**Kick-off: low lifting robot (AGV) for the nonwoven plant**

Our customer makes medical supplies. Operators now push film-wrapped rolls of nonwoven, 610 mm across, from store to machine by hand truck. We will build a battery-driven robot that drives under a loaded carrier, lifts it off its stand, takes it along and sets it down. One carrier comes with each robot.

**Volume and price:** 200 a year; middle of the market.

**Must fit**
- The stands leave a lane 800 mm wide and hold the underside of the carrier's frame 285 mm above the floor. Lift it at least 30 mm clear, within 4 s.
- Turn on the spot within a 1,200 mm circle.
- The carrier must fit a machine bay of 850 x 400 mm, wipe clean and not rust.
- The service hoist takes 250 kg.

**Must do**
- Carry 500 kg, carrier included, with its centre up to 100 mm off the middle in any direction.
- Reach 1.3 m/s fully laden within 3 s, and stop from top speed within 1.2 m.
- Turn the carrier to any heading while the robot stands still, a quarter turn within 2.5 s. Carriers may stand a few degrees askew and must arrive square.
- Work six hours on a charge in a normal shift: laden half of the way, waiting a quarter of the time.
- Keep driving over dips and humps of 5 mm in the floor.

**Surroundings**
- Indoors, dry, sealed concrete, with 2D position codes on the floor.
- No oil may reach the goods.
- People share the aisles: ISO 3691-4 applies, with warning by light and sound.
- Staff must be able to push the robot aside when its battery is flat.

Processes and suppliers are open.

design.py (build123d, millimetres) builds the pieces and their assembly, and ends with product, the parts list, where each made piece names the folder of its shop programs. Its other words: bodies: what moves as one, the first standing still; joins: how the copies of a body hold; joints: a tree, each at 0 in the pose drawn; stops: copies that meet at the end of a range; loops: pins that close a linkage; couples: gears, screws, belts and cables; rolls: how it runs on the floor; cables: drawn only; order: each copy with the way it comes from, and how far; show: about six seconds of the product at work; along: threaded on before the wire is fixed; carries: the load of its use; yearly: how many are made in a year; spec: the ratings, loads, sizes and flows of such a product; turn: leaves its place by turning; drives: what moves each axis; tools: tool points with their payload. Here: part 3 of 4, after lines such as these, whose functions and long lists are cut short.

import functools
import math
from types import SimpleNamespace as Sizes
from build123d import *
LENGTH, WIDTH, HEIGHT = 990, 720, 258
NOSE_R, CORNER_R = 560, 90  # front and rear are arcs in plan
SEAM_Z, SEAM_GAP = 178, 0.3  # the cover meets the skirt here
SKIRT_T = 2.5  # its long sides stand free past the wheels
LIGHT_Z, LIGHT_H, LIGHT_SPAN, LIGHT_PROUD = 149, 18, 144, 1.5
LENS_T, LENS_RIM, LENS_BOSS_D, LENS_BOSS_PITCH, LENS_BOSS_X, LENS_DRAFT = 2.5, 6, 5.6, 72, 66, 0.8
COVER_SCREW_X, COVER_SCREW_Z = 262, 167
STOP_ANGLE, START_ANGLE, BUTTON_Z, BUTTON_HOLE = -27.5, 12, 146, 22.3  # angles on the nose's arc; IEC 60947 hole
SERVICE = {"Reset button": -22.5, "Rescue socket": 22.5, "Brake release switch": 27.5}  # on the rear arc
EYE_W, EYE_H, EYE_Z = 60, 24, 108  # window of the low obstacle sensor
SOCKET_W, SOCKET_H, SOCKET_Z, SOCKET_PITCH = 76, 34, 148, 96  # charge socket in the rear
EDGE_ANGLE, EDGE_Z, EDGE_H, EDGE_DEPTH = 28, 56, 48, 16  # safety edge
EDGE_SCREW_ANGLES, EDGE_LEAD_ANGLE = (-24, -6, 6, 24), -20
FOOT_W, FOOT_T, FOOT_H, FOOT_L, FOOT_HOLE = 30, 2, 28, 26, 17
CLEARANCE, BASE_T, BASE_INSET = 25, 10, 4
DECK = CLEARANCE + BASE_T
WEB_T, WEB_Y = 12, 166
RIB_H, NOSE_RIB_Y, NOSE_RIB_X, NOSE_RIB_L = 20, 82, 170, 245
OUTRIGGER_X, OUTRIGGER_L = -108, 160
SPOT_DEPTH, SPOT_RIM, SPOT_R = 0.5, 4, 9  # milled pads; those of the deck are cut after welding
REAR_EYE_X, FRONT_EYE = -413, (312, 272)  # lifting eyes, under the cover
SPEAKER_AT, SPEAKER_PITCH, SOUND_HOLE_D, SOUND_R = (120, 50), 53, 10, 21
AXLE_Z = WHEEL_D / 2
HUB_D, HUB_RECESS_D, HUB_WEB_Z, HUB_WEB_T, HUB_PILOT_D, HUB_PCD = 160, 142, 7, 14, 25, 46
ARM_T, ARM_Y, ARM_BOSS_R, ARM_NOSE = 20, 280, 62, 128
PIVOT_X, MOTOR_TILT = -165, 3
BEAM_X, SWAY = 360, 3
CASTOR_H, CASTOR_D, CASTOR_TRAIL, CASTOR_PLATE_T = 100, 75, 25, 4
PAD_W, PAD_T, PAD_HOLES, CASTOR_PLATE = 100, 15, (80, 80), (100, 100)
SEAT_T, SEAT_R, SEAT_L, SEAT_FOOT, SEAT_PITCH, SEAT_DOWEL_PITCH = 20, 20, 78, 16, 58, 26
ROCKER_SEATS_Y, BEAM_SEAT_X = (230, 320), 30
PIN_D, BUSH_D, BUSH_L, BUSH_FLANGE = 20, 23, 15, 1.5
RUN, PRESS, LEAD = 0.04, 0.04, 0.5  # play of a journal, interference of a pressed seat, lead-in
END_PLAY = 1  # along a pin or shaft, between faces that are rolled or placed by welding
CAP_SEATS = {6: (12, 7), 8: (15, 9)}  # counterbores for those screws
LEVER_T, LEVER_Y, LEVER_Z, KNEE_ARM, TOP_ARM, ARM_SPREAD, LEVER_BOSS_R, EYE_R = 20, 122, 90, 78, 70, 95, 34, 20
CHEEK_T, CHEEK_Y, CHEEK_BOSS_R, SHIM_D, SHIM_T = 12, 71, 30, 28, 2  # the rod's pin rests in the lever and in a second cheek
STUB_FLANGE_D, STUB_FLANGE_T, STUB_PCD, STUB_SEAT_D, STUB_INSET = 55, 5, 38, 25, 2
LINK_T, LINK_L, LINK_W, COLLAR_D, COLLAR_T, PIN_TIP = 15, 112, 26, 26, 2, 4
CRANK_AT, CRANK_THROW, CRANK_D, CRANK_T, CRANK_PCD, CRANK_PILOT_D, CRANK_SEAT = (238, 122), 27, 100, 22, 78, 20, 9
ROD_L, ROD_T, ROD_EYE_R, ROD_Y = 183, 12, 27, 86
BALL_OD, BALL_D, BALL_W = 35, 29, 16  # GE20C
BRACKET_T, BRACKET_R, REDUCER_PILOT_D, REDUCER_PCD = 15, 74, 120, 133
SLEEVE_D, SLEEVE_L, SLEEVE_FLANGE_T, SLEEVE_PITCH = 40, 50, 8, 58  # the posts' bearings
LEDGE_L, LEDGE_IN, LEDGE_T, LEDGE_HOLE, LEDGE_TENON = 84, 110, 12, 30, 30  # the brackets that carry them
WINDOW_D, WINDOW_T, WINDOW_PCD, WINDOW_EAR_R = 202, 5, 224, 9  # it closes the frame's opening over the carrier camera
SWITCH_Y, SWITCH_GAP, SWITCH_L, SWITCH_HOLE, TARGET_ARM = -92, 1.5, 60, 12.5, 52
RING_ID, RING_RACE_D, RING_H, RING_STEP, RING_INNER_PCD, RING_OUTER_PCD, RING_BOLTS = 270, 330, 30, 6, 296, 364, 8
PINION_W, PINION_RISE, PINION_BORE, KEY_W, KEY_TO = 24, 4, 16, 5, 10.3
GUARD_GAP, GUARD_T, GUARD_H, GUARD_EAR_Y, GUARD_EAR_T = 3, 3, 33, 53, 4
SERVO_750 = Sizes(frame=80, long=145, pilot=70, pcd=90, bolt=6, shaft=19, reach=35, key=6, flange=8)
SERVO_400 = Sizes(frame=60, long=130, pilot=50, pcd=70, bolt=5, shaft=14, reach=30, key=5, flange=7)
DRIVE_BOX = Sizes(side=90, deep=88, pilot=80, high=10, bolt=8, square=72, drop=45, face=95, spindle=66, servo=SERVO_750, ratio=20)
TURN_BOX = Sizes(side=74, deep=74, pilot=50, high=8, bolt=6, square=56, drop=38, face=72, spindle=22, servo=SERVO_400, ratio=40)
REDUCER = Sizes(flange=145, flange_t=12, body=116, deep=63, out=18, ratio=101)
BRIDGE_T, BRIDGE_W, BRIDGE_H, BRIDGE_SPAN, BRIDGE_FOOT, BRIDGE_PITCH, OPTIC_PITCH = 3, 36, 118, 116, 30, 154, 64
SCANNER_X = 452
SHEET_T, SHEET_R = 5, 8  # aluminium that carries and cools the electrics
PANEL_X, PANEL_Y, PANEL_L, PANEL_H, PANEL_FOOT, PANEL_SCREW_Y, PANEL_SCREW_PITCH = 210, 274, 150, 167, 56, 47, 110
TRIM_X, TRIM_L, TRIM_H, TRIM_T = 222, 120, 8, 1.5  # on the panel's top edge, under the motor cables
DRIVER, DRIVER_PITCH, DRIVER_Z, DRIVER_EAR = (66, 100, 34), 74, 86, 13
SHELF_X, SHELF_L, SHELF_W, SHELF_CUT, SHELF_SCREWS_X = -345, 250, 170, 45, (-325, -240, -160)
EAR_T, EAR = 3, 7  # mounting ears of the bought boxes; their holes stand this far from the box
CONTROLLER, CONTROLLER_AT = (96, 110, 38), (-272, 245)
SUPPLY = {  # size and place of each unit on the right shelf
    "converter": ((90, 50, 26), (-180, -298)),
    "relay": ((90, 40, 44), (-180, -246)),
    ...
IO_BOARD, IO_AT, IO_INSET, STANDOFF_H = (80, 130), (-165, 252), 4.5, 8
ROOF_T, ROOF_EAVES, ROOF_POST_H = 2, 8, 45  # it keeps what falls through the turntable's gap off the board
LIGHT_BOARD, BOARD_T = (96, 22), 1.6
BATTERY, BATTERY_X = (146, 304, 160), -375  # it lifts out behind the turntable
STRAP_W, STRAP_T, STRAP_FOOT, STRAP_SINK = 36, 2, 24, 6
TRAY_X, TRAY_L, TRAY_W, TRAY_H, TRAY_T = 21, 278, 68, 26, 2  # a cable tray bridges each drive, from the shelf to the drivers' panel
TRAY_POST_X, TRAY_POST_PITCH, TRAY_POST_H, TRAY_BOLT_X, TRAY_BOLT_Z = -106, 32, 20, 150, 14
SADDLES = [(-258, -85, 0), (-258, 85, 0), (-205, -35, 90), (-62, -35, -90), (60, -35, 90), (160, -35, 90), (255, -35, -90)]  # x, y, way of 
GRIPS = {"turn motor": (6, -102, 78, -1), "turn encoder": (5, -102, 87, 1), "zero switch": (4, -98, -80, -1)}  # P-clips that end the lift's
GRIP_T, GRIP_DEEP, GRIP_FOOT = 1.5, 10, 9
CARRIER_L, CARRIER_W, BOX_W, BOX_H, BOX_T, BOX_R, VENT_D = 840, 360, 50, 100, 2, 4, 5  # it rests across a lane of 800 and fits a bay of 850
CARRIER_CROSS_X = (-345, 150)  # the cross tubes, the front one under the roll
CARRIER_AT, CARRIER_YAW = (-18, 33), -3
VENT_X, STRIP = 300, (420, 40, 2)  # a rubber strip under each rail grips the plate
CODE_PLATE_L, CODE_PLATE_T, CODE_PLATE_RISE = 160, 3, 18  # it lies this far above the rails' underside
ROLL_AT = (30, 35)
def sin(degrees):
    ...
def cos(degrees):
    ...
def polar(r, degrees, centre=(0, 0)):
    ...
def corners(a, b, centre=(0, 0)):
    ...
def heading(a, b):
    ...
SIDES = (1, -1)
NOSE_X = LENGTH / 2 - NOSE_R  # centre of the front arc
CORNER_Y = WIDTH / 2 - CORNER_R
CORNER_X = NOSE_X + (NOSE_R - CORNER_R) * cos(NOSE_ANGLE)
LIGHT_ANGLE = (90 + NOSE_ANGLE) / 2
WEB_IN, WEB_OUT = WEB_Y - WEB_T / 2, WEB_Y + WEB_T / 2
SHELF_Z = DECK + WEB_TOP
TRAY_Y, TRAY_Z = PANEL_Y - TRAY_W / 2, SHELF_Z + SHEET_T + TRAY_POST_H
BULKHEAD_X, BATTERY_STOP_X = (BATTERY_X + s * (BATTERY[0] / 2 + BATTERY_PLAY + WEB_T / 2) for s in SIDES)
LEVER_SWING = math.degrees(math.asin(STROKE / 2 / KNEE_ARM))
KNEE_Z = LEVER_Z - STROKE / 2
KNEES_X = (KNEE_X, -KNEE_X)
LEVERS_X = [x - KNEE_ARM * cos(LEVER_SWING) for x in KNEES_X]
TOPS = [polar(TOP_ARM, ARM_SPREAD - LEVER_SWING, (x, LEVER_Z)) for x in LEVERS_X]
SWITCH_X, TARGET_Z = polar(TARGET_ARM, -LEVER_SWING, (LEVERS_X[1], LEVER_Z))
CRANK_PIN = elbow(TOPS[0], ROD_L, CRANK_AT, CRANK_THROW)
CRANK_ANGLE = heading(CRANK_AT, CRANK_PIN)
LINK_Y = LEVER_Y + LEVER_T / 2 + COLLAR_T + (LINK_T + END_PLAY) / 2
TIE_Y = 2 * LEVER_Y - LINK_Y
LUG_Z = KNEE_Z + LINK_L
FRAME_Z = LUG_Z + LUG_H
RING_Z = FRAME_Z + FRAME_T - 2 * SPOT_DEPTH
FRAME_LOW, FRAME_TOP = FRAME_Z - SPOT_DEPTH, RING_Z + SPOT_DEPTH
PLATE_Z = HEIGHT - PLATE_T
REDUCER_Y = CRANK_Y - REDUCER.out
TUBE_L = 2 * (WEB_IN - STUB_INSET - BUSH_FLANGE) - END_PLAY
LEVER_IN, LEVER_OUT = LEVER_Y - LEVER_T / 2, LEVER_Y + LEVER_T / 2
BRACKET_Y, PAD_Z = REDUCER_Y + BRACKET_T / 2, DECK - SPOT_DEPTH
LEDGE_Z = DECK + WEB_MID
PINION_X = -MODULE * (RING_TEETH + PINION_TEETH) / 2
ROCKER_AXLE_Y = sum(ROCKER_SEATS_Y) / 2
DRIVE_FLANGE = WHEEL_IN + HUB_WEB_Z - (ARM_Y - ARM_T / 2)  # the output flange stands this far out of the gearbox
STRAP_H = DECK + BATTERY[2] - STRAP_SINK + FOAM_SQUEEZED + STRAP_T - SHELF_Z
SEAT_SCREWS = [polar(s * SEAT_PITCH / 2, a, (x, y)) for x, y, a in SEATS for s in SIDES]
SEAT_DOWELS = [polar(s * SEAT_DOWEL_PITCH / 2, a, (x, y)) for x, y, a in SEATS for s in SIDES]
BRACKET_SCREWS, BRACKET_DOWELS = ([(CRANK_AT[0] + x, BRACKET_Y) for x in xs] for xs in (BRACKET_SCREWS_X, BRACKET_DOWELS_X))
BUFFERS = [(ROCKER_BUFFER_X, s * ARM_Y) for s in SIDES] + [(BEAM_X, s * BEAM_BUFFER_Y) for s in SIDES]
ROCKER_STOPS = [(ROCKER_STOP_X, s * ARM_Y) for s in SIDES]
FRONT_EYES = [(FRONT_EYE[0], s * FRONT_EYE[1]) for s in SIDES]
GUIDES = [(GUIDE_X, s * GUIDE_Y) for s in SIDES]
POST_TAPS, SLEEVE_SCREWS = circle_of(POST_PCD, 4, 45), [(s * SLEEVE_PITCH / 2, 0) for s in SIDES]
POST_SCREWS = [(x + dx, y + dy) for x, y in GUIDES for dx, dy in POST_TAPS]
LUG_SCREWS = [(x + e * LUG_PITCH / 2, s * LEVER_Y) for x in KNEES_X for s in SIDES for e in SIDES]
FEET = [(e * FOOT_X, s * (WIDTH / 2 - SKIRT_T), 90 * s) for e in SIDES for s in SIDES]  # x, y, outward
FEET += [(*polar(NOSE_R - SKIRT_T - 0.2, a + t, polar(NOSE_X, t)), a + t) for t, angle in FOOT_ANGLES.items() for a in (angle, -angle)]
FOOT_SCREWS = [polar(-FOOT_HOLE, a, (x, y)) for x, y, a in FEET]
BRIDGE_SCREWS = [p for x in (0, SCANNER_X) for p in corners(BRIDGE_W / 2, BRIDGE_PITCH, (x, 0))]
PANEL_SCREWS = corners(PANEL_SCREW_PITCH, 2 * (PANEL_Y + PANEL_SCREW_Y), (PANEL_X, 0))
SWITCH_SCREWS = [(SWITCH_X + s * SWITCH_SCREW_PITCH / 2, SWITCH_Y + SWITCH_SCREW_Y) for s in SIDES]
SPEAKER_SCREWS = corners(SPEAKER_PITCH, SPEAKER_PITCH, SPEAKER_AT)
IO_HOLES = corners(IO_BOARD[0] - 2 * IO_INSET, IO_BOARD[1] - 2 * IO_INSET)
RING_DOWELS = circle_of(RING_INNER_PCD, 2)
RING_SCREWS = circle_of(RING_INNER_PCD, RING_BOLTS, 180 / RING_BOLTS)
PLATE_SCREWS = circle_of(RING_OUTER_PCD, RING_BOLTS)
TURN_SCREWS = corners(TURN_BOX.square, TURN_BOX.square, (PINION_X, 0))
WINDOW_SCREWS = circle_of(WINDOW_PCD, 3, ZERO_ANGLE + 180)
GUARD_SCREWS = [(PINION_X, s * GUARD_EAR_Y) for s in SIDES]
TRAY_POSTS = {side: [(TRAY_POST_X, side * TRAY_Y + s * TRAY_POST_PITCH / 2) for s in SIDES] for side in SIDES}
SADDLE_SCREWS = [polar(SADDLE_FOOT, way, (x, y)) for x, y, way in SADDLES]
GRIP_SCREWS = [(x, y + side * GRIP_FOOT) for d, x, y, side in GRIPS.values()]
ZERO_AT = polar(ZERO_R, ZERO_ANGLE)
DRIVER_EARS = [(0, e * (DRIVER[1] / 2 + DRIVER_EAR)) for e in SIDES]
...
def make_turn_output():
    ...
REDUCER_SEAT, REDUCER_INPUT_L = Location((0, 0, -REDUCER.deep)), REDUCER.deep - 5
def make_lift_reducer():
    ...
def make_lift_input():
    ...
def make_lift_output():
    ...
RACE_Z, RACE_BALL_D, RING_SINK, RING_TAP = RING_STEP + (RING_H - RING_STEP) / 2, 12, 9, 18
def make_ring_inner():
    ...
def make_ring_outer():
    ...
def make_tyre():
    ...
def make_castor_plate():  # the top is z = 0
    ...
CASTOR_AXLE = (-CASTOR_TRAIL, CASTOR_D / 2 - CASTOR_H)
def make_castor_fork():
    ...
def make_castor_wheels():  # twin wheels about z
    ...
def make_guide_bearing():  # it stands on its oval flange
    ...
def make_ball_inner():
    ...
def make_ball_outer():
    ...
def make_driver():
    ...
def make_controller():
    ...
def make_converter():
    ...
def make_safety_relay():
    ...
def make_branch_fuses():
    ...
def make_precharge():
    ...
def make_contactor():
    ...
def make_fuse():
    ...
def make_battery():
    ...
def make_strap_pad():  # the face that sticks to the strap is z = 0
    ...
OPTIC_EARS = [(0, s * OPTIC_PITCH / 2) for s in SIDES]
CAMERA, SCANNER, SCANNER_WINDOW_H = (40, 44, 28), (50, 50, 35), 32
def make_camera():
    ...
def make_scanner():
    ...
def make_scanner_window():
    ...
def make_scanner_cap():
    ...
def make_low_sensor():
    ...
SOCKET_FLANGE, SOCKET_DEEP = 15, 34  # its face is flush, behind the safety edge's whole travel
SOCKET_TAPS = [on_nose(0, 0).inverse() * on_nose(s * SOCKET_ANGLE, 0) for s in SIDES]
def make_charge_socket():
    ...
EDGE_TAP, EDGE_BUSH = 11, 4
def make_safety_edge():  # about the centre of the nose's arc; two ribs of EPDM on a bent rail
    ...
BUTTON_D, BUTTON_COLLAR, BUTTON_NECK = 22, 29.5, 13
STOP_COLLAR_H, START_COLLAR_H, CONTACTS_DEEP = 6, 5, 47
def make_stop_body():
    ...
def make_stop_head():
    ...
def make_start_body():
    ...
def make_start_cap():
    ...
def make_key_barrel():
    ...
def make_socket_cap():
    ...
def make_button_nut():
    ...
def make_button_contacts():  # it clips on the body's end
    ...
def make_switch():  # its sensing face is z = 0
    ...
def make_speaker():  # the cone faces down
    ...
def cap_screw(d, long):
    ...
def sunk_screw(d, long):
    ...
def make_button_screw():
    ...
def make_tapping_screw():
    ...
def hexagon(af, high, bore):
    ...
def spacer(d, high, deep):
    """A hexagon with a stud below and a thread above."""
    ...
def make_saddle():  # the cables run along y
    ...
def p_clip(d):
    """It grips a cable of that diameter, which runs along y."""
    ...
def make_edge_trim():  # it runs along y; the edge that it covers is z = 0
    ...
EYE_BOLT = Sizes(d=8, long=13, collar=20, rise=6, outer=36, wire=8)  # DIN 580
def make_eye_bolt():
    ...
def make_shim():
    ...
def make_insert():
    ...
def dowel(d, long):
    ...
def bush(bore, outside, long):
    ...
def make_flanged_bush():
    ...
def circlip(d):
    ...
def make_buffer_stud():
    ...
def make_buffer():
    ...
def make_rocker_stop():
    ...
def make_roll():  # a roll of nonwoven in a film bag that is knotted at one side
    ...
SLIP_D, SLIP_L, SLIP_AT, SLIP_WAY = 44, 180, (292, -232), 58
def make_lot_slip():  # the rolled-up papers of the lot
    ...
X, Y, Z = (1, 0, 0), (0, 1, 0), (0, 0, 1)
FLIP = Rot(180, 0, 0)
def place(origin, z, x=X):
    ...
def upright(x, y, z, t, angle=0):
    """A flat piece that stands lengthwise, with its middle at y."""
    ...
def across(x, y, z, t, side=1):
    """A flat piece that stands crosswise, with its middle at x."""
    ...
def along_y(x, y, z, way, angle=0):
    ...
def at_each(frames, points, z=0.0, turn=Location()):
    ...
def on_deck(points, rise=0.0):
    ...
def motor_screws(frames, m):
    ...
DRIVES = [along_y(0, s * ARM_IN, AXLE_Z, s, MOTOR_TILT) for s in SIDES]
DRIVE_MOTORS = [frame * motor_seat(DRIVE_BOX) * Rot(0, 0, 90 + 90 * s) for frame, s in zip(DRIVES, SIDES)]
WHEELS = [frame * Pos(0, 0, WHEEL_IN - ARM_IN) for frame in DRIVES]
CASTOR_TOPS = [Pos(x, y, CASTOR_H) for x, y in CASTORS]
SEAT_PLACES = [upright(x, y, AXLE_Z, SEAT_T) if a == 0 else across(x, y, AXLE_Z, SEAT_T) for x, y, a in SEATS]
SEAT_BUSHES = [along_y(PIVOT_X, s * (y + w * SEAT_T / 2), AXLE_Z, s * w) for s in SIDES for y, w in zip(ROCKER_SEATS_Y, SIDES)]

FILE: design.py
SEAT_BUSHES += [place((BEAM_X - w * (BEAM_SEAT_X - SEAT_T / 2), 0, AXLE_Z), (w, 0, 0), Y) for w in SIDES]
LIFT_DRIVE = along_y(CRANK_AT[0], REDUCER_Y, CRANK_AT[1], 1)
LIFT_MOTOR = LIFT_DRIVE * REDUCER_SEAT * Rot(0, 0, -90)
LIFT_OUTPUT = along_y(CRANK_AT[0], REDUCER_Y, CRANK_AT[1], 1, CRANK_ANGLE)
CRANK = LIFT_OUTPUT * Pos(0, 0, REDUCER.out)
CRANK_PIN_PLACE = CRANK * Pos(CRANK_THROW, 0, CRANK_T + BALL_W)
BRACKET = upright(CRANK_AT[0], BRACKET_Y, CRANK_AT[1], BRACKET_T)
BALLS = [along_y(x, ROD_Y, z, 1) for x, z in (CRANK_PIN, TOPS[0])]
QUARTERS = [(k, s) for k in (0, 1) for s in SIDES]  # front left, front right, rear left, rear right
KNEE_PINS, LUG_PINS = ([along_y(KNEES_X[k], s * LEVER_OUT, z, s) for k, s in QUARTERS] for z in (KNEE_Z, LUG_Z))
TOP_PINS = [along_y(TOPS[k][0], s * LEVER_IN, TOPS[k][1], -s) for k, s in QUARTERS]
LINK_PINS = KNEE_PINS + LUG_PINS + TOP_PINS[1:]
ROD_PIN_PLACE = along_y(TOPS[0][0], LEVER_OUT, TOPS[0][1], -1)
STUB_PLACES = [along_y(LEVERS_X[k], s * WEB_OUT, LEVER_Z, s) for k, s in QUARTERS]
LEDGES = [Location((x, y, LEDGE_Z), turn) for (x, y), turn in zip(GUIDES, (0, 180))]
TURN_DRIVE = Pos(PINION_X, 0, FRAME_Z)
TURN_MOTOR = TURN_DRIVE * motor_seat(TURN_BOX)
NUT_H, TARGET_D = 6, 6
LIFT_SWITCHES = [along_y(SWITCH_X, SWITCH_GAP + TARGET_D - LEVER_IN, z, -1) for z in SWITCHES_Z]
ZERO_SWITCH = Pos(*ZERO_AT, PLATE_Z - TARGET_D - SWITCH_GAP)
SWITCH_NUTS = [along_y(SWITCH_X, y, z, way) for y, way in ((SWITCH_Y + STRAP_T, 1), (SWITCH_Y, -1)) for z in SWITCHES_Z] + [Pos(*ZERO_AT, z) for z in (RING_Z, FRAME_LOW - NUT_H)]
BRIDGE_TOP = DECK + BRIDGE_H
CAMERAS = [Location((0, 0, BRIDGE_TOP), 180), Location((0, 0, BRIDGE_TOP - BRIDGE_T), (0, 180, 0))]
SCANNER_PLACE = Pos(SCANNER_X, 0, BRIDGE_TOP)
OPTICS = [CAMERAS[0], SCANNER_PLACE]
PANELS = [place((PANEL_X, s * PANEL_Y, DECK), Z, (0, s, 0)) for s in SIDES]
DRIVERS = [place((PANEL_X + e * DRIVER_PITCH / 2, s * (PANEL_Y + SHEET_T), DECK + DRIVER_Z), (0, s, 0), (-s, 0, 0)) for s in SIDES for e in (-1, 1)]  # left wheel, turntable, right wheel, lift
SHELF = Pos(0, 0, SHELF_Z + SHEET_T)
TRAY_BOLTS = [along_y(TRAY_BOLT_X, s * (PANEL_Y + SHEET_T), TRAY_Z + TRAY_BOLT_Z, s) for s in SIDES]
GRIP_PLACES = {name: Location((x, y, DECK), 90 * side) for name, (d, x, y, side) in GRIPS.items()}
IO_PLACE = SHELF * Pos(*IO_AT, STANDOFF_H)
LIGHTS = [place((e * CORNER_X, s * CORNER_Y, LIGHT_Z), (0, 0, e * s), (e * cos(LIGHT_ANGLE), s * sin(LIGHT_ANGLE), 0)) for e in SIDES for s in SIDES]
LIGHT_BOARDS = [frame * place((LENS_BOSS_X - BOARD_T, 0, 0), X, Y) for frame in LIGHTS]
STOPS = [on_nose(STOP_ANGLE, BUTTON_Z, end) for end in (0, 180)]
START = on_nose(START_ANGLE, BUTTON_Z)
SERVICE_PLACES = {name: on_nose(angle, BUTTON_Z, 180) for name, angle in SERVICE.items()}
BUTTON_NUT = Pos(0, 0, -SKIRT_T - 0.2)
LOW_SENSORS, SOCKET = [on_nose(0, EYE_Z, end) for end in (0, 180)], on_nose(0, SOCKET_Z, 180)
EDGES = [Location((*polar(NOSE_X, end), EDGE_Z), end) for end in (0, 180)]
EDGE_SCREWS = [on_nose(a, EDGE_Z, end, -SKIRT_T) * FLIP for end in (0, 180) for a in EDGE_SCREW_ANGLES]
SOCKET_SCREWS = [SOCKET * tap for tap in SOCKET_TAPS]
TAB_SPOTS = [(e * COVER_SCREW_X, s) for s in SIDES for e in SIDES]
CARRIER_TOP = HEIGHT + STRIP[2] + BOX_H
CARRIER = Location((*CARRIER_AT, CARRIER_TOP - BOX_H / 2), CARRIER_YAW)
RAIL_Y = (CARRIER_W - BOX_W) / 2

if __name__ == "__main__":
    side_web, nose_rib, outrigger, pivot_seat, castor_pad = make_side_web(), make_nose_rib(), make_outrigger(), make_pivot_seat(), make_castor_pad()
    rocker_arm, rocker_axle, wheel_hub, tyre, flanged_bush = make_rocker_arm(), make_rocker_axle(), make_wheel_hub(), make_tyre(), make_flanged_bush()
    servo_750, servo_750_rotor, drive_gearbox, drive_input, drive_output = make_servo_750(), make_servo_750_rotor(), make_drive_gearbox(), make_drive_input(), make_drive_output()
    castor_plate, castor_fork, castor_wheels, buffer, buffer_stud = make_castor_plate(), make_castor_fork(), make_castor_wheels(), make_buffer(), make_buffer_stud()
    lift_lever, torque_tube, stub_shaft, link_pin, lift_link, tie_rod = make_lift_lever(), make_torque_tube(), make_stub_shaft(), make_link_pin(), make_lift_link(), make_tie_rod()
    frame_lug, guide_bracket, guide_post, guide_bearing, ball_inner, ball_outer = make_frame_lug(), make_guide_bracket(), make_guide_post(), make_guide_bearing(), make_ball_inner(), make_ball_outer()
    link_bush, clip_20, clip_16, rocker_stop, eye_bolt = bush(PIN_D, BUSH_D, BUSH_L), circlip(20), circlip(16), make_rocker_stop(), make_eye_bolt()
    dowel_6, dowel_8, switch, switch_nut, optic_nut, standoff = dowel(6, 16), dowel(8, 20), make_switch(), hexagon(18, NUT_H, 12), hexagon(7, 5, 4), spacer(3, STANDOFF_H, 6)
    bridge, camera, driver_panel, driver, skirt_foot, safety_edge = make_bridge(), make_camera(), make_driver_panel(), make_driver(), make_skirt_foot(), make_safety_edge()
    lens, light_board, tapping_screw, cover_tab, insert, button_screw = make_lens(), make_light_board(), make_tapping_screw(), make_cover_tab(), make_insert(), make_button_screw()
    stop_body, stop_head, start_body, start_cap, button_nut, button_contacts = make_stop_body(), make_stop_head(), make_start_body(), make_start_cap(), make_button_nut(), make_button_contacts()
    reset, rescue, release = SERVICE_PLACES.values()
    low_sensor, edge_trim, roof_post, carrier_strip = make_low_sensor(), make_edge_trim(), spacer(3, ROOF_POST_H, 8), make_carrier_strip()
    cable_tray, tray_post, saddle = make_cable_tray(), spacer(4, TRAY_POST_H, 8), make_saddle()
    carrier_rail, carrier_cross, carrier_cap = make_carrier_rail(), make_carrier_cross(), make_carrier_cap()

    assembly = Compound(children=[
        Pos(0, 0, CLEARANCE) * make_base_plate(),  # Base plate-1
        *[upright(0, s * WEB_Y, DECK, WEB_T) * side_web for s in SIDES],  # Side web
        across(BULKHEAD_X, 0, DECK, WEB_T) * make_bulkhead(),  # Bulkhead-1
        across(BATTERY_STOP_X, 0, DECK, WEB_T) * make_battery_stop(),  # Battery stop-1
        *[upright(NOSE_RIB_X, s * NOSE_RIB_Y, DECK, WEB_T) * nose_rib for s in SIDES],  # Nose rib
        *[across(OUTRIGGER_X, s * WEB_OUT, DECK, WEB_T, s) * outrigger for s in SIDES],  # Outrigger
        BRACKET * make_lift_bracket(),  # Lift bracket-1
        *[Pos(x, y, CLEARANCE) * FLIP * sunk_screw(8, 25) for x, y in BRACKET_SCREWS],  # Bracket screw
        *[p * guide_bracket for p in LEDGES],  # Guide bracket
        *[p * eye_bolt for p in on_deck(FRONT_EYES) + [Pos(REAR_EYE_X, s * WEB_Y, SHELF_Z) for s in SIDES]],  # Lifting eye
        *[p * dowel_6 for p in on_deck(SEAT_DOWELS, 1 - BASE_T)],  # Seat dowel
        *[p * dowel_8 for p in on_deck(BRACKET_DOWELS, 1 - BASE_T)],  # Bracket dowel
        *[p * buffer_stud for p in on_deck(BUFFERS)],  # Buffer stud
        *[p * buffer for p in on_deck(BUFFERS)],  # Buffer
        *[p * buffer_stud for p in on_deck(ROCKER_STOPS)],  # Rocker stop stud
        *[p * rocker_stop for p in on_deck(ROCKER_STOPS)],  # Rocker stop
        *[p * pivot_seat for p in SEAT_PLACES],  # Pivot seat
        *[p * flanged_bush for p in SEAT_BUSHES],  # Seat bush
        *[p * cap_screw(8, 25) for p in on_deck(SEAT_SCREWS, SEAT_FOOT - SPOT_DEPTH)],  # Seat screw
        *[upright(0, s * ARM_Y, AXLE_Z, ARM_T) * rocker_arm for s in SIDES],  # Rocker arm
        *[along_y(PIVOT_X, s * ROCKER_AXLE_Y, AXLE_Z, s) * rocker_axle for s in SIDES],  # Rocker axle
        across(BEAM_X, 0, AXLE_Z, ARM_T) * make_castor_beam(),  # Castor beam-1
        place((BEAM_X, 0, AXLE_Z), X, Y) * make_beam_axle(),  # Beam axle-1
        *[p * castor_pad for p in CASTOR_TOPS],  # Castor pad
        *[p * castor_plate for p in CASTOR_TOPS],  # Castor plate
        *[p * castor_fork for p in CASTOR_TOPS],  # Castor fork
        *[p * along_y(CASTOR_AXLE[0], 0, CASTOR_AXLE[1], 1) * castor_wheels for p in CASTOR_TOPS],  # Castor wheels
        *[p * cap_screw(8, 16) for p in at_each(CASTOR_TOPS, corners(*PAD_HOLES), -CASTOR_PLATE_T, FLIP)],  # Castor screw, thread lock
        *[p * drive_gearbox for p in DRIVES],  # Drive gearbox
        *[p * drive_output for p in DRIVES],  # Drive gearbox output
        *[p * drive_input for p in DRIVE_MOTORS],  # Drive gearbox input
        *[p * cap_screw(8, 35) for p in at_each(DRIVES, corners(DRIVE_BOX.square, DRIVE_BOX.square), ARM_T)],  # Gearbox screw
        *[p * servo_750 for p in DRIVE_MOTORS],  # Drive motor
        *[p * servo_750_rotor for p in DRIVE_MOTORS],  # Drive motor rotor
        *[p * cap_screw(6, 20) for p in motor_screws([*DRIVE_MOTORS, LIFT_MOTOR], SERVO_750)],  # Motor screw
        *[p * wheel_hub for p in WHEELS],  # Wheel hub
        *[p * tyre for p in WHEELS],  # Tyre
        *[p * cap_screw(8, 25) for p in at_each(WHEELS, HUB_SCREWS, HUB_WEB_Z + HUB_WEB_T)],  # Wheel screw
        LIFT_DRIVE * make_lift_reducer(),  # Lift reducer-1
        LIFT_MOTOR * make_lift_input(),  # Lift reducer input-1
        LIFT_OUTPUT * make_lift_output(),  # Lift reducer output-1
        *[p * cap_screw(6, 25) for p in at_each([LIFT_DRIVE], REDUCER_SCREWS, -REDUCER.flange_t, FLIP)],  # Reducer screw
        LIFT_MOTOR * servo_750,  # Lift motor-1
        LIFT_MOTOR * servo_750_rotor,  # Lift motor rotor-1
        CRANK * make_crank(),  # Crank-1
        *[p * cap_screw(8, 25) for p in at_each([CRANK], CRANK_SCREWS, CRANK_T - CRANK_SEAT)],  # Crank screw
        CRANK_PIN_PLACE * make_crank_pin(),  # Crank pin-1
        CRANK_PIN_PLACE * Pos(0, 0, CRANK_PIN_HEAD) * cap_screw(10, 40),  # Crank pin screw-1
        BRACKET * make_crank_guard(),  # Crank guard-1
        *[p * cap_screw(5, 12) for p in at_each([BRACKET], HOOD_SCREWS, -GUARD_EAR_T, FLIP)],  # Crank guard screw
        upright(TOPS[0][0], ROD_Y, TOPS[0][1], ROD_T, heading(TOPS[0], CRANK_PIN)) * make_connecting_rod(),  # Connecting rod-1
        *[p * ball_outer for p in BALLS],  # Rod bearing outer ring
        *[p * ball_inner for p in BALLS],  # Rod bearing inner ring
        *[upright(LEVERS_X[k], s * LEVER_Y, LEVER_Z, LEVER_T, -LEVER_SWING) * lift_lever for k, s in QUARTERS],  # Lift lever
        upright(LEVERS_X[0], CHEEK_Y, LEVER_Z, CHEEK_T, ARM_SPREAD - LEVER_SWING) * make_rod_cheek(),  # Rod cheek-1
        *[along_y(x, 0, LEVER_Z, 1) * torque_tube for x in LEVERS_X],  # Torque tube
        *[along_y(LEVERS_X[k], s * TUBE_L / 2, LEVER_Z, s) * flanged_bush for k, s in QUARTERS],  # Tube bush
        *[p * stub_shaft for p in STUB_PLACES],  # Stub shaft
        *[p * sunk_screw(5, 16) for p in at_each(STUB_PLACES, STUB_SCREWS, STUB_FLANGE_T)],  # Stub screw
        *[p * link_pin for p in LINK_PINS],  # Link pin
        ROD_PIN_PLACE * make_rod_pin(),  # Rod pin-1
        TOP_PINS[0] * make_shim(),  # Rod shim-1
        *[p * Pos(0, 0, COLLAR_T + LINK_JOURNAL + 0.05) * clip_20 for p in LINK_PINS],  # Link circlip
        ROD_PIN_PLACE * Pos(0, 0, ROD_GRIP + 0.05) * clip_20,  # Link circlip-12
        *[p * Pos(0, 0, COLLAR_T + END_PLAY / 2) * link_bush for p in KNEE_PINS + LUG_PINS + TOP_PINS],  # Link bush
        *[upright(KNEES_X[k], s * LINK_Y, KNEE_Z, LINK_T, 90) * lift_link for k, s in QUARTERS],  # Lift link
        *[upright(TOPS[1][0], s * TIE_Y, TOPS[1][1], LINK_T) * tie_rod for s in SIDES],  # Tie rod
        *[p * Pos(0, 0, LEDGE_T) * guide_bearing for p in LEDGES],  # Guide bearing
        *[p * cap_screw(8, 20) for p in at_each(LEDGES, SLEEVE_SCREWS, LEDGE_T + SLEEVE_FLANGE_T)],  # Guide bearing screw
        *[Pos(x, y, FRAME_Z) * guide_post for x, y in GUIDES],  # Guide post
        *[Pos(x, y, FRAME_TOP - CAP_SEATS[6][1]) * cap_screw(6, 16) for x, y in POST_SCREWS],  # Post screw
        Pos(0, 0, FRAME_LOW) * make_lift_frame(),  # Lift frame-1
        *[upright(KNEES_X[k], s * LEVER_Y, LUG_Z, LEVER_T) * frame_lug for k, s in QUARTERS],  # Frame lug
        *[Pos(x, y, FRAME_TOP - CAP_SEATS[8][1]) * cap_screw(8, 20) for x, y in LUG_SCREWS],  # Lug screw
        *[Pos(x, y, RING_Z - 10) * dowel_8 for x, y in RING_DOWELS],  # Ring dowel
        Pos(0, 0, RING_Z) * make_ring_inner(),  # Slewing bearing inner ring-1
        Pos(0, 0, RING_Z) * make_ring_outer(),  # Slewing bearing gear ring-1

        *[Pos(x, y, RING_Z + RING_H - RING_SINK) * cap_screw(8, 30) for x, y in RING_SCREWS],  # Ring screw
        TURN_DRIVE * make_turn_gearbox(),  # Turn gearbox-1
        TURN_DRIVE * make_turn_output(),  # Turn gearbox output-1
        TURN_MOTOR * make_turn_input(),  # Turn gearbox input-1
        *[Pos(x, y, FRAME_TOP) * sunk_screw(6, 25) for x, y in TURN_SCREWS],  # Turn gearbox screw
        TURN_MOTOR * make_servo_400(),  # Turn motor-1
        TURN_MOTOR * make_servo_400_rotor(),  # Turn motor rotor-1
        *[p * cap_screw(5, 16) for p in motor_screws([TURN_MOTOR], SERVO_400)],  # Turn motor screw
        TURN_DRIVE * Pos(0, 0, PINION_SEAT) * make_pinion(),  # Pinion-1
        TURN_DRIVE * Pos(0, 0, PINION_SEAT + PINION_W + 0.15) * clip_16,  # Pinion circlip-1
        Pos(0, 0, FRAME_TOP) * make_pinion_guard(),  # Pinion guard-1
        *[Pos(x, y, FRAME_TOP + GUARD_EAR_T) * cap_screw(4, 12) for x, y in GUARD_SCREWS],  # Guard screw
        Pos(0, 0, RING_Z) * make_camera_window(),  # Camera window-1
        *[Pos(x, y, RING_Z + WINDOW_T) * cap_screw(4, 12) for x, y in WINDOW_SCREWS],  # Window screw
        Pos(0, 0, PLATE_Z) * make_turntable_plate(),  # Turntable plate-1
        *[Pos(x, y, HEIGHT) * sunk_screw(8, 25) for x, y in PLATE_SCREWS],  # Plate screw
        Pos(*ZERO_AT, PLATE_Z) * FLIP * cap_screw(TARGET_D, 10),  # Zero target screw-1
        along_y(SWITCH_X, -LEVER_IN, TARGET_Z, 1) * cap_screw(TARGET_D, 10),  # Lift target screw-1
        *[p * switch for p in (*LIFT_SWITCHES, ZERO_SWITCH)],  # Proximity switch
        *[p * switch_nut for p in SWITCH_NUTS],  # Switch nut
        place((SWITCH_X, SWITCH_Y, DECK), Z, Y) * make_switch_bracket(),  # Switch bracket-1
        *[p * cap_screw(5, 10) for p in on_deck(SWITCH_SCREWS, STRAP_T)],  # Switch bracket screw, thread lock
        *[Location((x, 0, DECK), 90) * bridge for x in (0, SCANNER_X)],  # Bridge
        *[p * cap_screw(5, 12) for p in on_deck(BRIDGE_SCREWS, BRIDGE_T)],  # Bridge screw, thread lock
        *[p * camera for p in CAMERAS],  # Code camera
        SCANNER_PLACE * make_scanner(),  # Laser scanner-1
        SCANNER_PLACE * Pos(0, 0, SCANNER[2]) * make_scanner_window(),  # Laser scanner window-1
        SCANNER_PLACE * Pos(0, 0, SCANNER[2] + SCANNER_WINDOW_H) * make_scanner_cap(),  # Laser scanner cap-1
        *[p * cap_screw(4, 16) for p in at_each(OPTICS, OPTIC_EARS, EAR_T)],  # Optics screw
        *[p * optic_nut for p in at_each(OPTICS[:1], OPTIC_EARS, -BRIDGE_T - EAR_T, FLIP) + at_each(OPTICS[1:], OPTIC_EARS, -BRIDGE_T, FLIP)],  # Optics nut
        Pos(*SPEAKER_AT, DECK) * make_speaker(),  # Speaker-1
        *[p * cap_screw(4, 8) for p in on_deck(SPEAKER_SCREWS, EAR_T)],  # Speaker screw, thread lock
        *[p * driver_panel for p in PANELS],  # Driver panel
        *[Location((TRIM_X, s * (PANEL_Y + SHEET_T / 2), DECK + PANEL_H), 90) * edge_trim for s in SIDES],  # Edge trim
        *[p * cap_screw(5, 12) for p in on_deck(PANEL_SCREWS, SHEET_T)],  # Panel screw
        *[p * driver for p in DRIVERS],  # Servo driver
        *[p * cap_screw(4, 8) for p in at_each(DRIVERS, DRIVER_EARS, EAR_T)],  # Driver screw, thread lock
        Pos(0, 0, SHELF_Z) * make_control_shelf(),  # Control shelf-1
        Pos(0, 0, SHELF_Z) * make_power_shelf(),  # Power shelf-1
        *[SHELF * Pos(x, s * WEB_Y) * cap_screw(5, 16) for s in SIDES for x in SHELF_SCREWS_X],  # Shelf screw
        SHELF * Pos(*CONTROLLER_AT) * make_controller(),  # Main controller-1
        SHELF * Pos(*SUPPLY["converter"][1]) * make_converter(),  # Converter-1
        SHELF * Pos(*SUPPLY["relay"][1]) * make_safety_relay(),  # Safety relay-1
        SHELF * Pos(*SUPPLY["branches"][1]) * make_branch_fuses(),  # Branch fuse block-1
        SHELF * Pos(*SUPPLY["pre-charge"][1]) * make_precharge(),  # Pre-charge module-1
        SHELF * Pos(*SUPPLY["contactor"][1]) * make_contactor(),  # Contactor-1
        SHELF * Pos(*SUPPLY["fuse"][1]) * make_fuse(),  # Main fuse-1
        *[p * cap_screw(4, 8) for p in at_each([SHELF], CONTROLLER_SCREWS + SUPPLY_SCREWS, EAR_T)],  # Unit screw, thread lock
        *[p * standoff for p in at_each([SHELF], IO_POSTS)],  # Standoff
        *[p * tray_post for p in at_each([SHELF], TRAY_POSTS[1] + TRAY_POSTS[-1])],  # Tray post
        *[Location((TRAY_X, s * TRAY_Y, TRAY_Z), -90) * cable_tray for s in SIDES],  # Cable tray
        *[p * cap_screw(4, 8) for p in at_each([SHELF], TRAY_POSTS[1] + TRAY_POSTS[-1], TRAY_POST_H + TRAY_T)],  # Tray screw, thread lock
        *[p * cap_screw(4, 14) for p in TRAY_BOLTS],  # Tray bolt
        *[p * Pos(0, 0, -SHEET_T - TRAY_T) * FLIP * optic_nut for p in TRAY_BOLTS],  # Tray nut
        *[Location((x, y, DECK), way) * saddle for x, y, way in SADDLES],  # Cable saddle
        GRIP_PLACES["turn motor"] * p_clip(GRIPS["turn motor"][0]),  # Turn motor cable clip-1
        GRIP_PLACES["turn encoder"] * p_clip(GRIPS["turn encoder"][0]),  # Turn encoder cable clip-1
        GRIP_PLACES["zero switch"] * p_clip(GRIPS["zero switch"][0]),  # Zero switch cable clip-1
        *[p * cap_screw(4, 12) for p in on_deck(SADDLE_SCREWS, EAR_T) + on_deck(GRIP_SCREWS, 2 * GRIP_T)],  # Cable clip screw, thread lock
        IO_PLACE * make_io_board(),  # IO board-1
        *[p * roof_post for p in at_each([IO_PLACE], IO_HOLES, BOARD_T)],  # Roof post
        IO_PLACE * Pos(0, 0, BOARD_T + ROOF_POST_H) * make_board_roof(),  # Board roof-1
        *[p * cap_screw(3, 6) for p in at_each([IO_PLACE], IO_HOLES, BOARD_T + ROOF_POST_H + ROOF_T)],  # Board screw
        Pos(BATTERY_X, 0, DECK) * make_battery(),  # Battery-1
        Location((BATTERY_X, 0, SHELF_Z), 90) * make_battery_strap(),  # Battery strap-1
        Pos(BATTERY_X, 0, SHELF_Z + STRAP_H - STRAP_T) * make_strap_pad(),  # Strap pad-1
        *[Pos(BATTERY_X, s * WEB_Y, SHELF_Z + STRAP_T) * cap_screw(5, 12) for s in SIDES],  # Strap screw, thread lock
        Location() * make_skirt(),  # Skirt-1
        *[Location((x, y, DECK), a + 180) * skirt_foot for x, y, a in FEET],  # Skirt foot
        *[p * cap_screw(5, 10) for p in on_deck(FOOT_SCREWS, FOOT_T)],  # Foot screw, thread lock
        *[p * safety_edge for p in EDGES],  # Safety edge
        *[p * cap_screw(5, 10) for p in EDGE_SCREWS],  # Edge screw, thread lock
        *[p * low_sensor for p in LOW_SENSORS],  # Low obstacle sensor
        SOCKET * make_charge_socket(),  # Charge socket-1
        *[p * button_screw for p in SOCKET_SCREWS],  # Socket screw, thread lock
        *[p * lens for p in LIGHTS],  # Light lens
        *[p * light_board for p in LIGHT_BOARDS],  # Light board
        *[p * tapping_screw for p in at_each(LIGHT_BOARDS, LIGHT_HOLES, 0, FLIP)],  # Light screw
        *[p * stop_body for p in STOPS],  # Emergency stop body
        *[p * Pos(0, 0, STOP_COLLAR_H) * stop_head for p in STOPS],  # Emergency stop head
        *[p * BUTTON_NUT * button_nut for p in STOPS],  # Emergency stop nut
        *[p * button_contacts for p in STOPS],  # Emergency stop contacts
        START * start_body,  # Start button body-1
        START * Pos(0, 0, START_COLLAR_H) * start_cap,  # Start button cap-1
        START * BUTTON_NUT * button_nut,  # Start button nut-1
        START * button_contacts,  # Start button contacts-1
        reset * start_body,  # Reset button body-1
        reset * Pos(0, 0, START_COLLAR_H) * start_cap,  # Reset button cap-1
        reset * BUTTON_NUT * button_nut,  # Reset button nut-1
        reset * button_contacts,  # Reset button contacts-1
        rescue * start_body,  # Rescue socket body-1
        rescue * Pos(0, 0, START_COLLAR_H) * make_socket_cap(),  # Rescue socket cap-1
        rescue * BUTTON_NUT * button_nut,  # Rescue socket nut-1
        rescue * button_contacts,  # Rescue socket contacts-1
        release * start_body,  # Brake release switch body-1
        release * Pos(0, 0, START_COLLAR_H) * make_key_barrel(),  # Brake release switch barrel-1
        release * BUTTON_NUT * button_nut,  # Brake release switch nut-1
        release * button_contacts,  # Brake release switch contacts-1
        Location() * make_cover(),  # Cover-1
        Location() * make_scanner_bay(),  # Scanner bay-1
        *[Location((x, s * WIDTH / 2, SEAM_Z), 90 * s) * cover_tab for x, s in TAB_SPOTS],  # Cover tab
        *[along_y(x, s * (WIDTH / 2 - SKIRT_T), COVER_SCREW_Z, s) * insert for x, s in TAB_SPOTS],  # Tab insert
        *[along_y(x, s * WIDTH / 2, COVER_SCREW_Z, s) * button_screw for x, s in TAB_SPOTS],  # Cover screw
        *[CARRIER * Pos(0, s * RAIL_Y) * carrier_rail for s in SIDES],  # Carrier rail
        *[CARRIER * Pos(0, s * RAIL_Y, -BOX_H / 2) * carrier_strip for s in SIDES],  # Carrier strip
        *[CARRIER * Location((x, 0, 0), 90) * carrier_cross for x in CARRIER_CROSS_X],  # Carrier cross tube
        *[CARRIER * place((e * RAIL_L / 2, s * RAIL_Y, 0), (e, 0, 0), Y) * carrier_cap for s in SIDES for e in SIDES],  # Carrier cap
        CARRIER * Pos(0, 0, CODE_PLATE_RISE - BOX_H / 2) * make_carrier_code_plate(),  # Carrier code plate-1
        Pos(*ROLL_AT, CARRIER_TOP) * make_roll(),  # Bagged roll-1
        place((*SLIP_AT, CARRIER_TOP + SLIP_D / 2), (cos(SLIP_WAY), sin(SLIP_WAY), 0), Z) * make_lot_slip(),  # Lot slip-1
    ])


# ---------------------------------------------------------------- product


def n(piece, *numbers):
    return [f"{piece}-{k}" for k in numbers or (1,)]


def bunch(piece, count, which=1):
    """The first, second ... so many copies of a piece."""
    return n(piece, *range(count * (which - 1) + 1, count * which + 1))


def made(folder, material, finish, **more):
    return {"folder": folder, "material": material, "finish": finish, **more}


def unit(name, material, finish, grams, **more):
    return {"bought": name, "material": material, "finish": finish, "grams": grams, **more}


def joined(how, firsts, seconds):
    """Pairs of copies; a single one is joined to each of the others."""
    count = max(len(firsts), len(seconds))
    return [[firsts[k * len(firsts) // count], seconds[k * len(seconds) // count], how] for k in range(count)]


def hinge(name, on, moves, at, axis, **more):
    return {"name": name, "type": "hinge", "on": on, "moves": moves, "at": list(at), "axis": list(axis), **more}


def put(copies, way=Z, travel=300):
    return {"put": copies, "from": list(way), "travel": travel}


def each(copies, ways, travel):
    return [put([copy], way, travel) for copy, way in zip(copies, ways)]


def by_way(copy, *moves):
    return {"put": [copy], "path": [list(move) for move in moves]}


def aside(name, first, *steps):
    return {"group": name, "steps": [{"put": first}, *steps]}


def back(way):
    return tuple(-v for v in way)


S355, C45, TEMPERED, ALU_SHEET, STAINLESS = "structural steel S355", "steel C45", "alloy steel 42CrMo4", "aluminium 5052-H32", "stainless steel 304"
BLACK, SILVER, ZINC, GROUND = "#1b1d1c paint", "#a7aaa4 paint", "zinc steel", "steel"
SERVO_750_NAME = "servo motor 48 V 750 W 3000 rpm 2.39 N m, frame 80, with 24 V brake 3.2 N m and 17-bit absolute encoder"
SERVO_400_NAME = "servo motor 48 V 400 W 3000 rpm 1.27 N m, frame 60, with 24 V brake 1.3 N m and 17-bit absolute encoder"
DRIVE_BOX_NAME = "right-angle planetary gearbox 20:1, size 90, flange output on sealed taper roller bearings, 150 N m"
TURN_BOX_NAME = "right-angle planetary gearbox 40:1, size 74, sealed, 60 N m"
REDUCER_NAME = "cycloidal reducer 101:1, 145 flange, sealed, with its main bearing, 220 N m, 880 N m of tilt"
RING_NAME = "four-point ball slewing bearing 270 x 405 x 36, sealed, outer gear module 2.5 with 160 teeth, a dowel hole and a dowel slot, 120 kN"
CASTOR_NAME = "twin-wheel swivel castor for AGVs, 75 x 22 polyurethane, top plate 100 x 100, 300 kg"
BALL_NAME = "spherical plain bearing GE20C, 20 x 35 x 16, PTFE lined, maintenance-free, 31 kN"
BUFFER_NAME = "rubber bump stop 25 x 30 with stud M6 x 10, 70 Shore A"
ROCKER_STOP_NAME = "stop pad 25 x 12 with stud M6 x 10, polyurethane 70 Shore D, 6 kN"
BATTERY_NAME = "lithium iron phosphate battery 48 V 30 Ah, 1440 Wh, 60 A lasting and 120 A for 10 s, with management board, thermistors, a switched charge port and two folding handles"
SCANNER_NAME = "2D laser obstacle scanner 24 V 4 W, 10 m, with switched fields and two stop outputs"
STOP_NAME = "emergency stop button 22 mm, low 30 mm head, twist release, two NC contacts 24 V 3 A"
START_NAME = "push button 22 mm, latching, lit blue, 24 V 3 A"
RESET_NAME = "push button 22 mm, momentary, 24 V 3 A"
RESCUE_NAME = "two-pole socket 24 V 3 A for a 22 mm hole, with blocking diodes and a cap"
RELEASE_NAME = "key switch 22 mm, two positions, two NO and one NC contact 24 V 3 A"
BUTTON_NAMES = {"Emergency stop": STOP_NAME, "Start button": START_NAME, **dict(zip(SERVICE, (RESET_NAME, RESCUE_NAME, RELEASE_NAME)))}
# Every machine screw without a lock nut is set with medium thread lock; the name says so where a short grip relies on it.
SCREWS = {
    "ISO4762 M3x6": ["Board screw"],
    "ISO4762 M4x8": ["Speaker screw, thread lock", "Driver screw, thread lock", "Unit screw, thread lock", "Tray screw, thread lock"],
    "ISO4762 M4x12": ["Guard screw", "Window screw", "Cable clip screw, thread lock"],
    "ISO4762 M4x14": ["Tray bolt"],
    "ISO4762 M4x16": ["Optics screw"],
    "ISO4762 M5x10": ["Switch bracket screw, thread lock", "Foot screw, thread lock", "Edge screw, thread lock"],
    "ISO4762 M5x12": ["Bridge screw, thread lock", "Panel screw", "Strap screw, thread lock", "Crank guard screw"],
    "ISO4762 M5x16": ["Turn motor screw", "Shelf screw"],
    "ISO4762 M6x10": ["Zero target screw", "Lift target screw"],
    "ISO4762 M6x16": ["Post screw"],
    "ISO4762 M6x20": ["Motor screw"],
    "ISO4762 M6x25": ["Reducer screw"],
    "ISO4762 M8x16": ["Castor screw, thread lock"],
    "ISO4762 M8x20": ["Lug screw", "Guide bearing screw"],
    "ISO4762 M8x25": ["Seat screw", "Wheel screw", "Crank screw"],
    "ISO4762 M8x30": ["Ring screw"],
    "ISO4762 M8x35": ["Gearbox screw"],
    "ISO4762 M10x40": ["Crank pin screw"],
    "ISO10642 M5x16": ["Stub screw"],
    "ISO10642 M6x25": ["Turn gearbox screw"],
    "ISO10642 M8x25": ["Bracket screw"],
    "ISO7380 M5x12": ["Socket screw, thread lock"],
    "TAPPING 2.9x9.5": ["Light screw"],
    "ISO10511 M4": ["Optics nut", "Tray nut"],
    "ISO4035 M12x1": ["Switch nut"],
    "INSERT M5x8": ["Tab insert"],
    "ISO2338 6x16": ["Seat dowel"],
    "ISO2338 8x20": ["Bracket dowel", "Ring dowel"],
}
BUTTON_THREAD = [thread(BUTTON_D, (0, 0, -BUTTON_NECK + 3), (0, 0, -0.5), True)]

pieces = {
    "Base plate": made("base_plate", S355, BLACK),
    "Side web": made("side_web", S355, BLACK),
    "Bulkhead": made("bulkhead", S355, BLACK),
    "Nose rib": made("nose_rib", S355, BLACK),
    "Outrigger": made("outrigger", S355, BLACK),
    "Lift bracket": made("lift_bracket", S355, ZINC),
    "Guide bracket": made("guide_bracket", S355, BLACK),
    "Pivot seat": made("pivot_seat", S355, ZINC),
    "Rocker arm": made("rocker_arm", S355, BLACK),
    "Rocker axle": made("rocker_axle", TEMPERED, GROUND),
    "Castor beam": made("castor_beam", S355, BLACK),
    "Beam axle": made("beam_axle", TEMPERED, GROUND),
    "Castor pad": made("castor_pad", S355, BLACK),
    "Wheel hub": made("wheel_hub", C45, ZINC),
    "Crank": made("crank", C45, "blackened steel"),
    "Crank pin": made("crank_pin", TEMPERED, "blackened steel"),
    "Connecting rod": made("connecting_rod", S355, ZINC),
    "Lift lever": made("lift_lever", S355, BLACK),
    "Torque tube": made("torque_tube", S355, BLACK),
    "Stub shaft": made("stub_shaft", C45, GROUND),
    "Link pin": made("link_pin", C45, GROUND),
    "Rod pin": made("rod_pin", TEMPERED, GROUND),
    "Guide post": made("guide_post", C45, GROUND),
    "Lift link": made("lift_link", S355, ZINC),
    "Tie rod": made("tie_rod", S355, ZINC),
    "Rod cheek": made("rod_cheek", S355, BLACK),
    "Lift frame": made("lift_frame", S355, ZINC),
    "Frame lug": made("frame_lug", S355, ZINC),
    "Pinion": made("pinion", TEMPERED, GROUND),
    "Turntable plate": made("turntable_plate", "aluminium 6061-T6", "aluminium"),
    "Switch bracket": made("switch_bracket", "steel DC01", ZINC),
    "Bridge": made("bridge", "steel DC01", ZINC),
    "Driver panel": made("driver_panel", ALU_SHEET, "aluminium"),
    "Control shelf": made("control_shelf", ALU_SHEET, "aluminium"),
    "Power shelf": made("power_shelf", ALU_SHEET, "aluminium"),
    "Battery strap": made("battery_strap", "steel DC01", ZINC),
    "IO board": made("io_board", "FR4", "green"),
    "Light board": made("light_board", "FR4", "white"),
    "Skirt": made("skirt", S355, SILVER),
    "Skirt foot": made("skirt_foot", "steel DC01", SILVER),
    "Light lens": made("light_lens", "PC", "#ff2d1a plastic"),
    "Cover": made("cover", "ABS", SILVER),
    "Scanner bay": made("scanner_bay", "PA12", "black plastic"),
    "Cover tab": made("cover_tab", "PA12", "black plastic"),
    "Carrier rail": made("carrier_rail", STAINLESS, "stainless steel"),
    "Carrier cross tube": made("carrier_cross", STAINLESS, "stainless steel"),
    "Carrier cap": made("carrier_cap", STAINLESS, "stainless steel"),
    "Carrier code plate": made("carrier_code_plate", STAINLESS, "stainless steel"),
    "Battery stop": made("battery_stop", S355, BLACK),
    "Cable tray": made("cable_tray", "steel DC01", ZINC),
    "Camera window": made("camera_window", "acrylic", "clear"),
    "Pinion guard": made("pinion_guard", "PA12", "black plastic"),
    "Crank guard": made("crank_guard", "PA12", "black plastic"),
    "Board roof": made("board_roof", ALU_SHEET, "aluminium"),
    "Bagged roll": unit("roll of nonwoven 610 x 218 in a film bag", "nonwoven", "#e9ebe8 plastic", 16000, prop=True),
    "Lot slip": unit("rolled-up lot papers", "paper", "#e4e6cf plastic", 30, prop=True),
    "Drive motor": unit(SERVO_750_NAME, "aluminium", "black paint", 2500),
    "Drive motor rotor": unit(SERVO_750_NAME, "steel", GROUND, 800),
    "Lift motor": unit(SERVO_750_NAME, "aluminium", "black paint", 2500),
    "Lift motor rotor": unit(SERVO_750_NAME, "steel", GROUND, 800),
    "Turn motor": unit(SERVO_400_NAME, "aluminium", "black paint", 1400),
    "Turn motor rotor": unit(SERVO_400_NAME, "steel", GROUND, 350),
    "Drive gearbox": unit(DRIVE_BOX_NAME, "steel", "#8d949b paint", 3500, threads=gearbox_taps(DRIVE_BOX)),
    "Drive gearbox input": unit(DRIVE_BOX_NAME, "steel", GROUND, 230),
    "Drive gearbox output": unit(DRIVE_BOX_NAME, "steel", GROUND, 1500, threads=[thread(8, (x, y, DRIVE_FLANGE), (x, y, DRIVE_FLANGE - FLANGE_TAP)) for x, y in HUB_SCREWS]),
    "Turn gearbox": unit(TURN_BOX_NAME, "steel", "#8d949b paint", 2000, threads=gearbox_taps(TURN_BOX)),
    "Turn gearbox input": unit(TURN_BOX_NAME, "steel", GROUND, 130),
    "Turn gearbox output": unit(TURN_BOX_NAME, "steel", GROUND, 330),
    "Lift reducer": unit(REDUCER_NAME, "steel", "#8d949b paint", 3600, threads=motor_taps(SERVO_750, REDUCER_SEAT)),
    "Lift reducer input": unit(REDUCER_NAME, "steel", GROUND, 180),
    "Lift reducer output": unit(REDUCER_NAME, "steel", GROUND, 2000, threads=[thread(8, (x, y, REDUCER.out), (x, y, REDUCER.out - FLANGE_TAP)) for x, y in CRANK_SCREWS]),
    "Slewing bearing inner ring": unit(RING_NAME, "alloy steel", GROUND, 6600),
    "Slewing bearing gear ring": unit(RING_NAME, "alloy steel", GROUND, 8400, threads=[thread(8, (x, y, RING_H + RING_STEP), (x, y, RING_H + RING_STEP - RING_TAP)) for x, y in PLATE_SCREWS]),
    "Tyre": unit("drive tread 200 x 50 x 160, polyurethane 92 Shore A, cast on the hub by a wheel maker, 600 kg", "polyurethane", "#24262a rubber", 680),
    "Castor plate": unit(CASTOR_NAME, ZINC, ZINC, 400),
    "Castor fork": unit(CASTOR_NAME, ZINC, ZINC, 450),
    "Castor wheels": unit(CASTOR_NAME, "polyurethane", "#3a3c40 plastic", 450),
    "Rod bearing outer ring": unit(BALL_NAME, "bearing steel", "blackened steel", 32),
    "Rod bearing inner ring": unit(BALL_NAME, "bearing steel", GROUND, 33),
    **{name: unit("flanged composite bush 20 x 23 x 16.5, flange 30", "mild steel strip with sintered bronze and PTFE lining", "tin-plated steel", 15.8) for name in ("Seat bush", "Tube bush")},
    "Link bush": unit("wrapped composite bush 20 x 23 x 15", "mild steel strip with sintered bronze and PTFE lining", "tin-plated steel", 11.4),
    "Guide bearing": unit("self-aligning linear plain bearing 25 x 40 x 50 with an oval flange, PTFE lined, 0.5 degrees, 8 kN", "aluminium", "aluminium", 135),
    "Rod shim": unit("supporting ring 20 x 28 x 2, DIN 988", "steel", GROUND, 4.7),
    "Link circlip": unit("shaft circlip DIN 471 20 x 1.2, groove 19 x 1.3", "spring steel", "blackened spring steel", 1.3, flexible=True),
    "Pinion circlip": unit("shaft circlip DIN 471 16 x 1, groove 15.2 x 1.1", "spring steel", "blackened spring steel", 0.7, flexible=True),
    **{stud: unit(name, ZINC, ZINC, 10, threads=[thread(6, (0, 0, 0), (0, 0, -BASE_T), True)]) for stud, name in (("Buffer stud", BUFFER_NAME), ("Rocker stop stud", ROCKER_STOP_NAME))},
    "Buffer": unit(BUFFER_NAME, "rubber", "black rubber", 13),
    "Rocker stop": unit(ROCKER_STOP_NAME, "polyurethane", "#c9a227 plastic", 6),
    "Lifting eye": unit("eye bolt DIN580 M8, 140 kg, steel C15E, zinc-plated", "forged steel C15E", ZINC, 47, threads=[thread(8, (0, 0, -EYE_BOLT.long), (0, 0, 0), True)]),
    "Battery": unit(BATTERY_NAME, "steel", "#24466e paint", 16000),
    "Carrier strip": unit("self-adhesive anti-slip strip 40 x 2, 420 long, NBR 70 Shore A", "rubber NBR", "black rubber", 42),
    "Edge trim": unit("self-adhesive edge trim for 5 mm sheet, 120 long", "PVC", "black plastic", 5),
    "Strap pad": unit("self-adhesive cellular EPDM strip 30 x 6, 260 long", "foam", "black rubber", 7),
    "Main fuse": unit("covered two-way fuse holder 58 V DC with a slow 60 A fuse and a 7.5 A fuse", "PA6", "black plastic", 90),
    "Contactor": unit("DC contactor 100 A 72 V, coil 24 V 4 W with suppressor and mirror contact", "PA6", "black plastic", 200),
    "Branch fuse block": unit("covered four-way fuse block 58 V DC 100 A with return bar, and fuses of 35, 35, 20 and 20 A", "PA6", "grey plastic", 160),
    "Pre-charge module": unit("pre-charge module 48 V: relay with 24 V coil, 22 ohm 25 W resistor, and a contact that closes at 90% of the supply", "aluminium", "aluminium", 45),
    "Converter": unit("DC converter 48 V to 24 V 8 A, isolated, with input fuse", "aluminium", "aluminium", 300),
    "Safety relay": unit("safety relay 24 V 3 W, two channels, monitored manual reset, inputs for stop buttons, 8k2 safety edges and a scanner's stop outputs", "PA6", "yellow plastic", 200),
    "Main controller": unit("AGV controller 24 V 15 W with gyro, CAN, RS-485, Ethernet switch, audio output and 5G radio", "aluminium", "#3b4148 paint", 650),
    "Servo driver": unit("servo driver 48 V 25 A, 60 A peak, CAN, 24 V logic supply, with brake output, brake release input and safe torque off", "aluminium", "#3b4148 paint", 380),
    "Code camera": unit("2D code camera 24 V 4 W, Ethernet, with six red lamps", "aluminium", "black paint", 130),
    "Laser scanner": unit(SCANNER_NAME, "aluminium", "black plastic", 100),
    "Laser scanner window": unit(SCANNER_NAME, "PC", "#15120f plastic", 25),
    "Laser scanner cap": unit(SCANNER_NAME, "PC", "#b9bbbd plastic", 5),
    "Low obstacle sensor": unit("infrared obstacle sensor 24 V 1 W, panel type", "PC", "#101211 plastic", 60),
    "Proximity switch": unit("inductive proximity switch M12 x 1, 24 V PNP, 4 mm", "brass", "nickel", 30, threads=[thread(12, (0, 0, -LEAD), (0, 0, 6 - SWITCH_L), True)]),
    "Speaker": unit("voice alarm speaker with a square flange, 8 ohm, 5 W", ZINC, "black plastic", 138),
    "Charge socket": unit("docking charge socket 60 V 40 A, two sunk contacts", "PA6", "black plastic", 180, threads=[thread(5, (tap * Pos(0, 0, -SKIRT_T)).position, (tap * Pos(0, 0, 2 - SOCKET_FLANGE)).position) for tap in SOCKET_TAPS]),
    "Safety edge": unit("safety edge 48 x 16, EPDM contact strip 8k2 on a rail bent to R560", "rubber EPDM", "black rubber", 520, threads=[thread(5, (*polar(NOSE_R, a), 0), (*polar(NOSE_R + EDGE_TAP, a), 0)) for a in EDGE_SCREW_ANGLES]),
    "Emergency stop body": unit(STOP_NAME, "PA6", "black plastic", 14, threads=BUTTON_THREAD),
    "Emergency stop head": unit(STOP_NAME, "PA6", "red plastic", 9),
    "Start button body": unit(START_NAME, "PA6", "chrome", 12, threads=BUTTON_THREAD),
    "Start button cap": unit(START_NAME, "PC", "#a9b8ff plastic", 3),
    **{f"{name} body": unit(BUTTON_NAMES[name], "PA6", "black plastic", 12, threads=BUTTON_THREAD) for name in SERVICE},
    "Reset button cap": unit(RESET_NAME, "PC", "#2b55c7 plastic", 3),
    "Rescue socket cap": unit(RESCUE_NAME, "PA6", "black plastic", 3),
    "Brake release switch barrel": unit(RELEASE_NAME, "brass", "chrome", 15),
    **{f"{button} nut": unit(name, "PA6", "grey plastic", 4, threads=[thread(BUTTON_D, (0, 0, 0), (0, 0, -6))]) for button, name in BUTTON_NAMES.items()},
    **{f"{button} contacts": unit(name, "PA6", "grey plastic", 28) for button, name in BUTTON_NAMES.items()},
    "Standoff": unit("brass board spacer M3, 8 high, with a stud", "brass", "brass", 1.7, threads=[thread(3, (0, 0, 0), (0, 0, -SHEET_T), True), thread(3, (0, 0, STANDOFF_H), (0, 0, 2))]),
    "Roof post": unit("brass board spacer M3, 45 high, with a stud", "brass", "brass", 9.8, threads=[thread(3, (0, 0, 0), (0, 0, -SHEET_T), True), thread(3, (0, 0, ROOF_POST_H), (0, 0, ROOF_POST_H - 8))]),
    "Tray post": unit("steel spacer M4, 20 high, with a stud", "steel", ZINC, 6.4, threads=[thread(4, (0, 0, 0), (0, 0, -SHEET_T), True), thread(4, (0, 0, TRAY_POST_H), (0, 0, TRAY_POST_H - 8))]),
    "Cable saddle": unit("nylon cable saddle 48 x 26, for an M4 screw", "PA6", "black plastic", 2.7),
    **{f"{name.capitalize()} cable clip": unit(f"nylon P-clip for {d} mm cable and an M4 screw", "PA6", "black plastic", 0.7) for name, (d, *_) in GRIPS.items()},
    "Plate screw": {"bought": "ISO10642 M8x25", "finish": "zinc steel"},
    "Cover screw": {"bought": "ISO7380 M5x12", "finish": "blackened steel"},
    **{name: {"bought": size} for size, names in SCREWS.items() for name in names},
}

SIDE_NAMES = {1: "left", 2: "right"}
QUARTER_NAMES = {1: "front left", 2: "front right", 3: "rear left", 4: "rear right"}
CASTOR_NAMES = {1: "rear left", 2: "rear right", 3: "front left", 4: "front right"}
CARRIER_COPIES = bunch("Carrier rail", 2) + bunch("Carrier cross tube", 2) + n("Carrier code plate") + bunch("Carrier cap", 4) + bunch("Carrier strip", 2)


def castor_mount(k):
    return n("Castor pad", k) + n("Castor plate", k) + bunch("Castor screw, thread lock", 4, k)


def pinned(*numbers):
    return n("Link pin", *numbers) + n("Link circlip", *numbers)
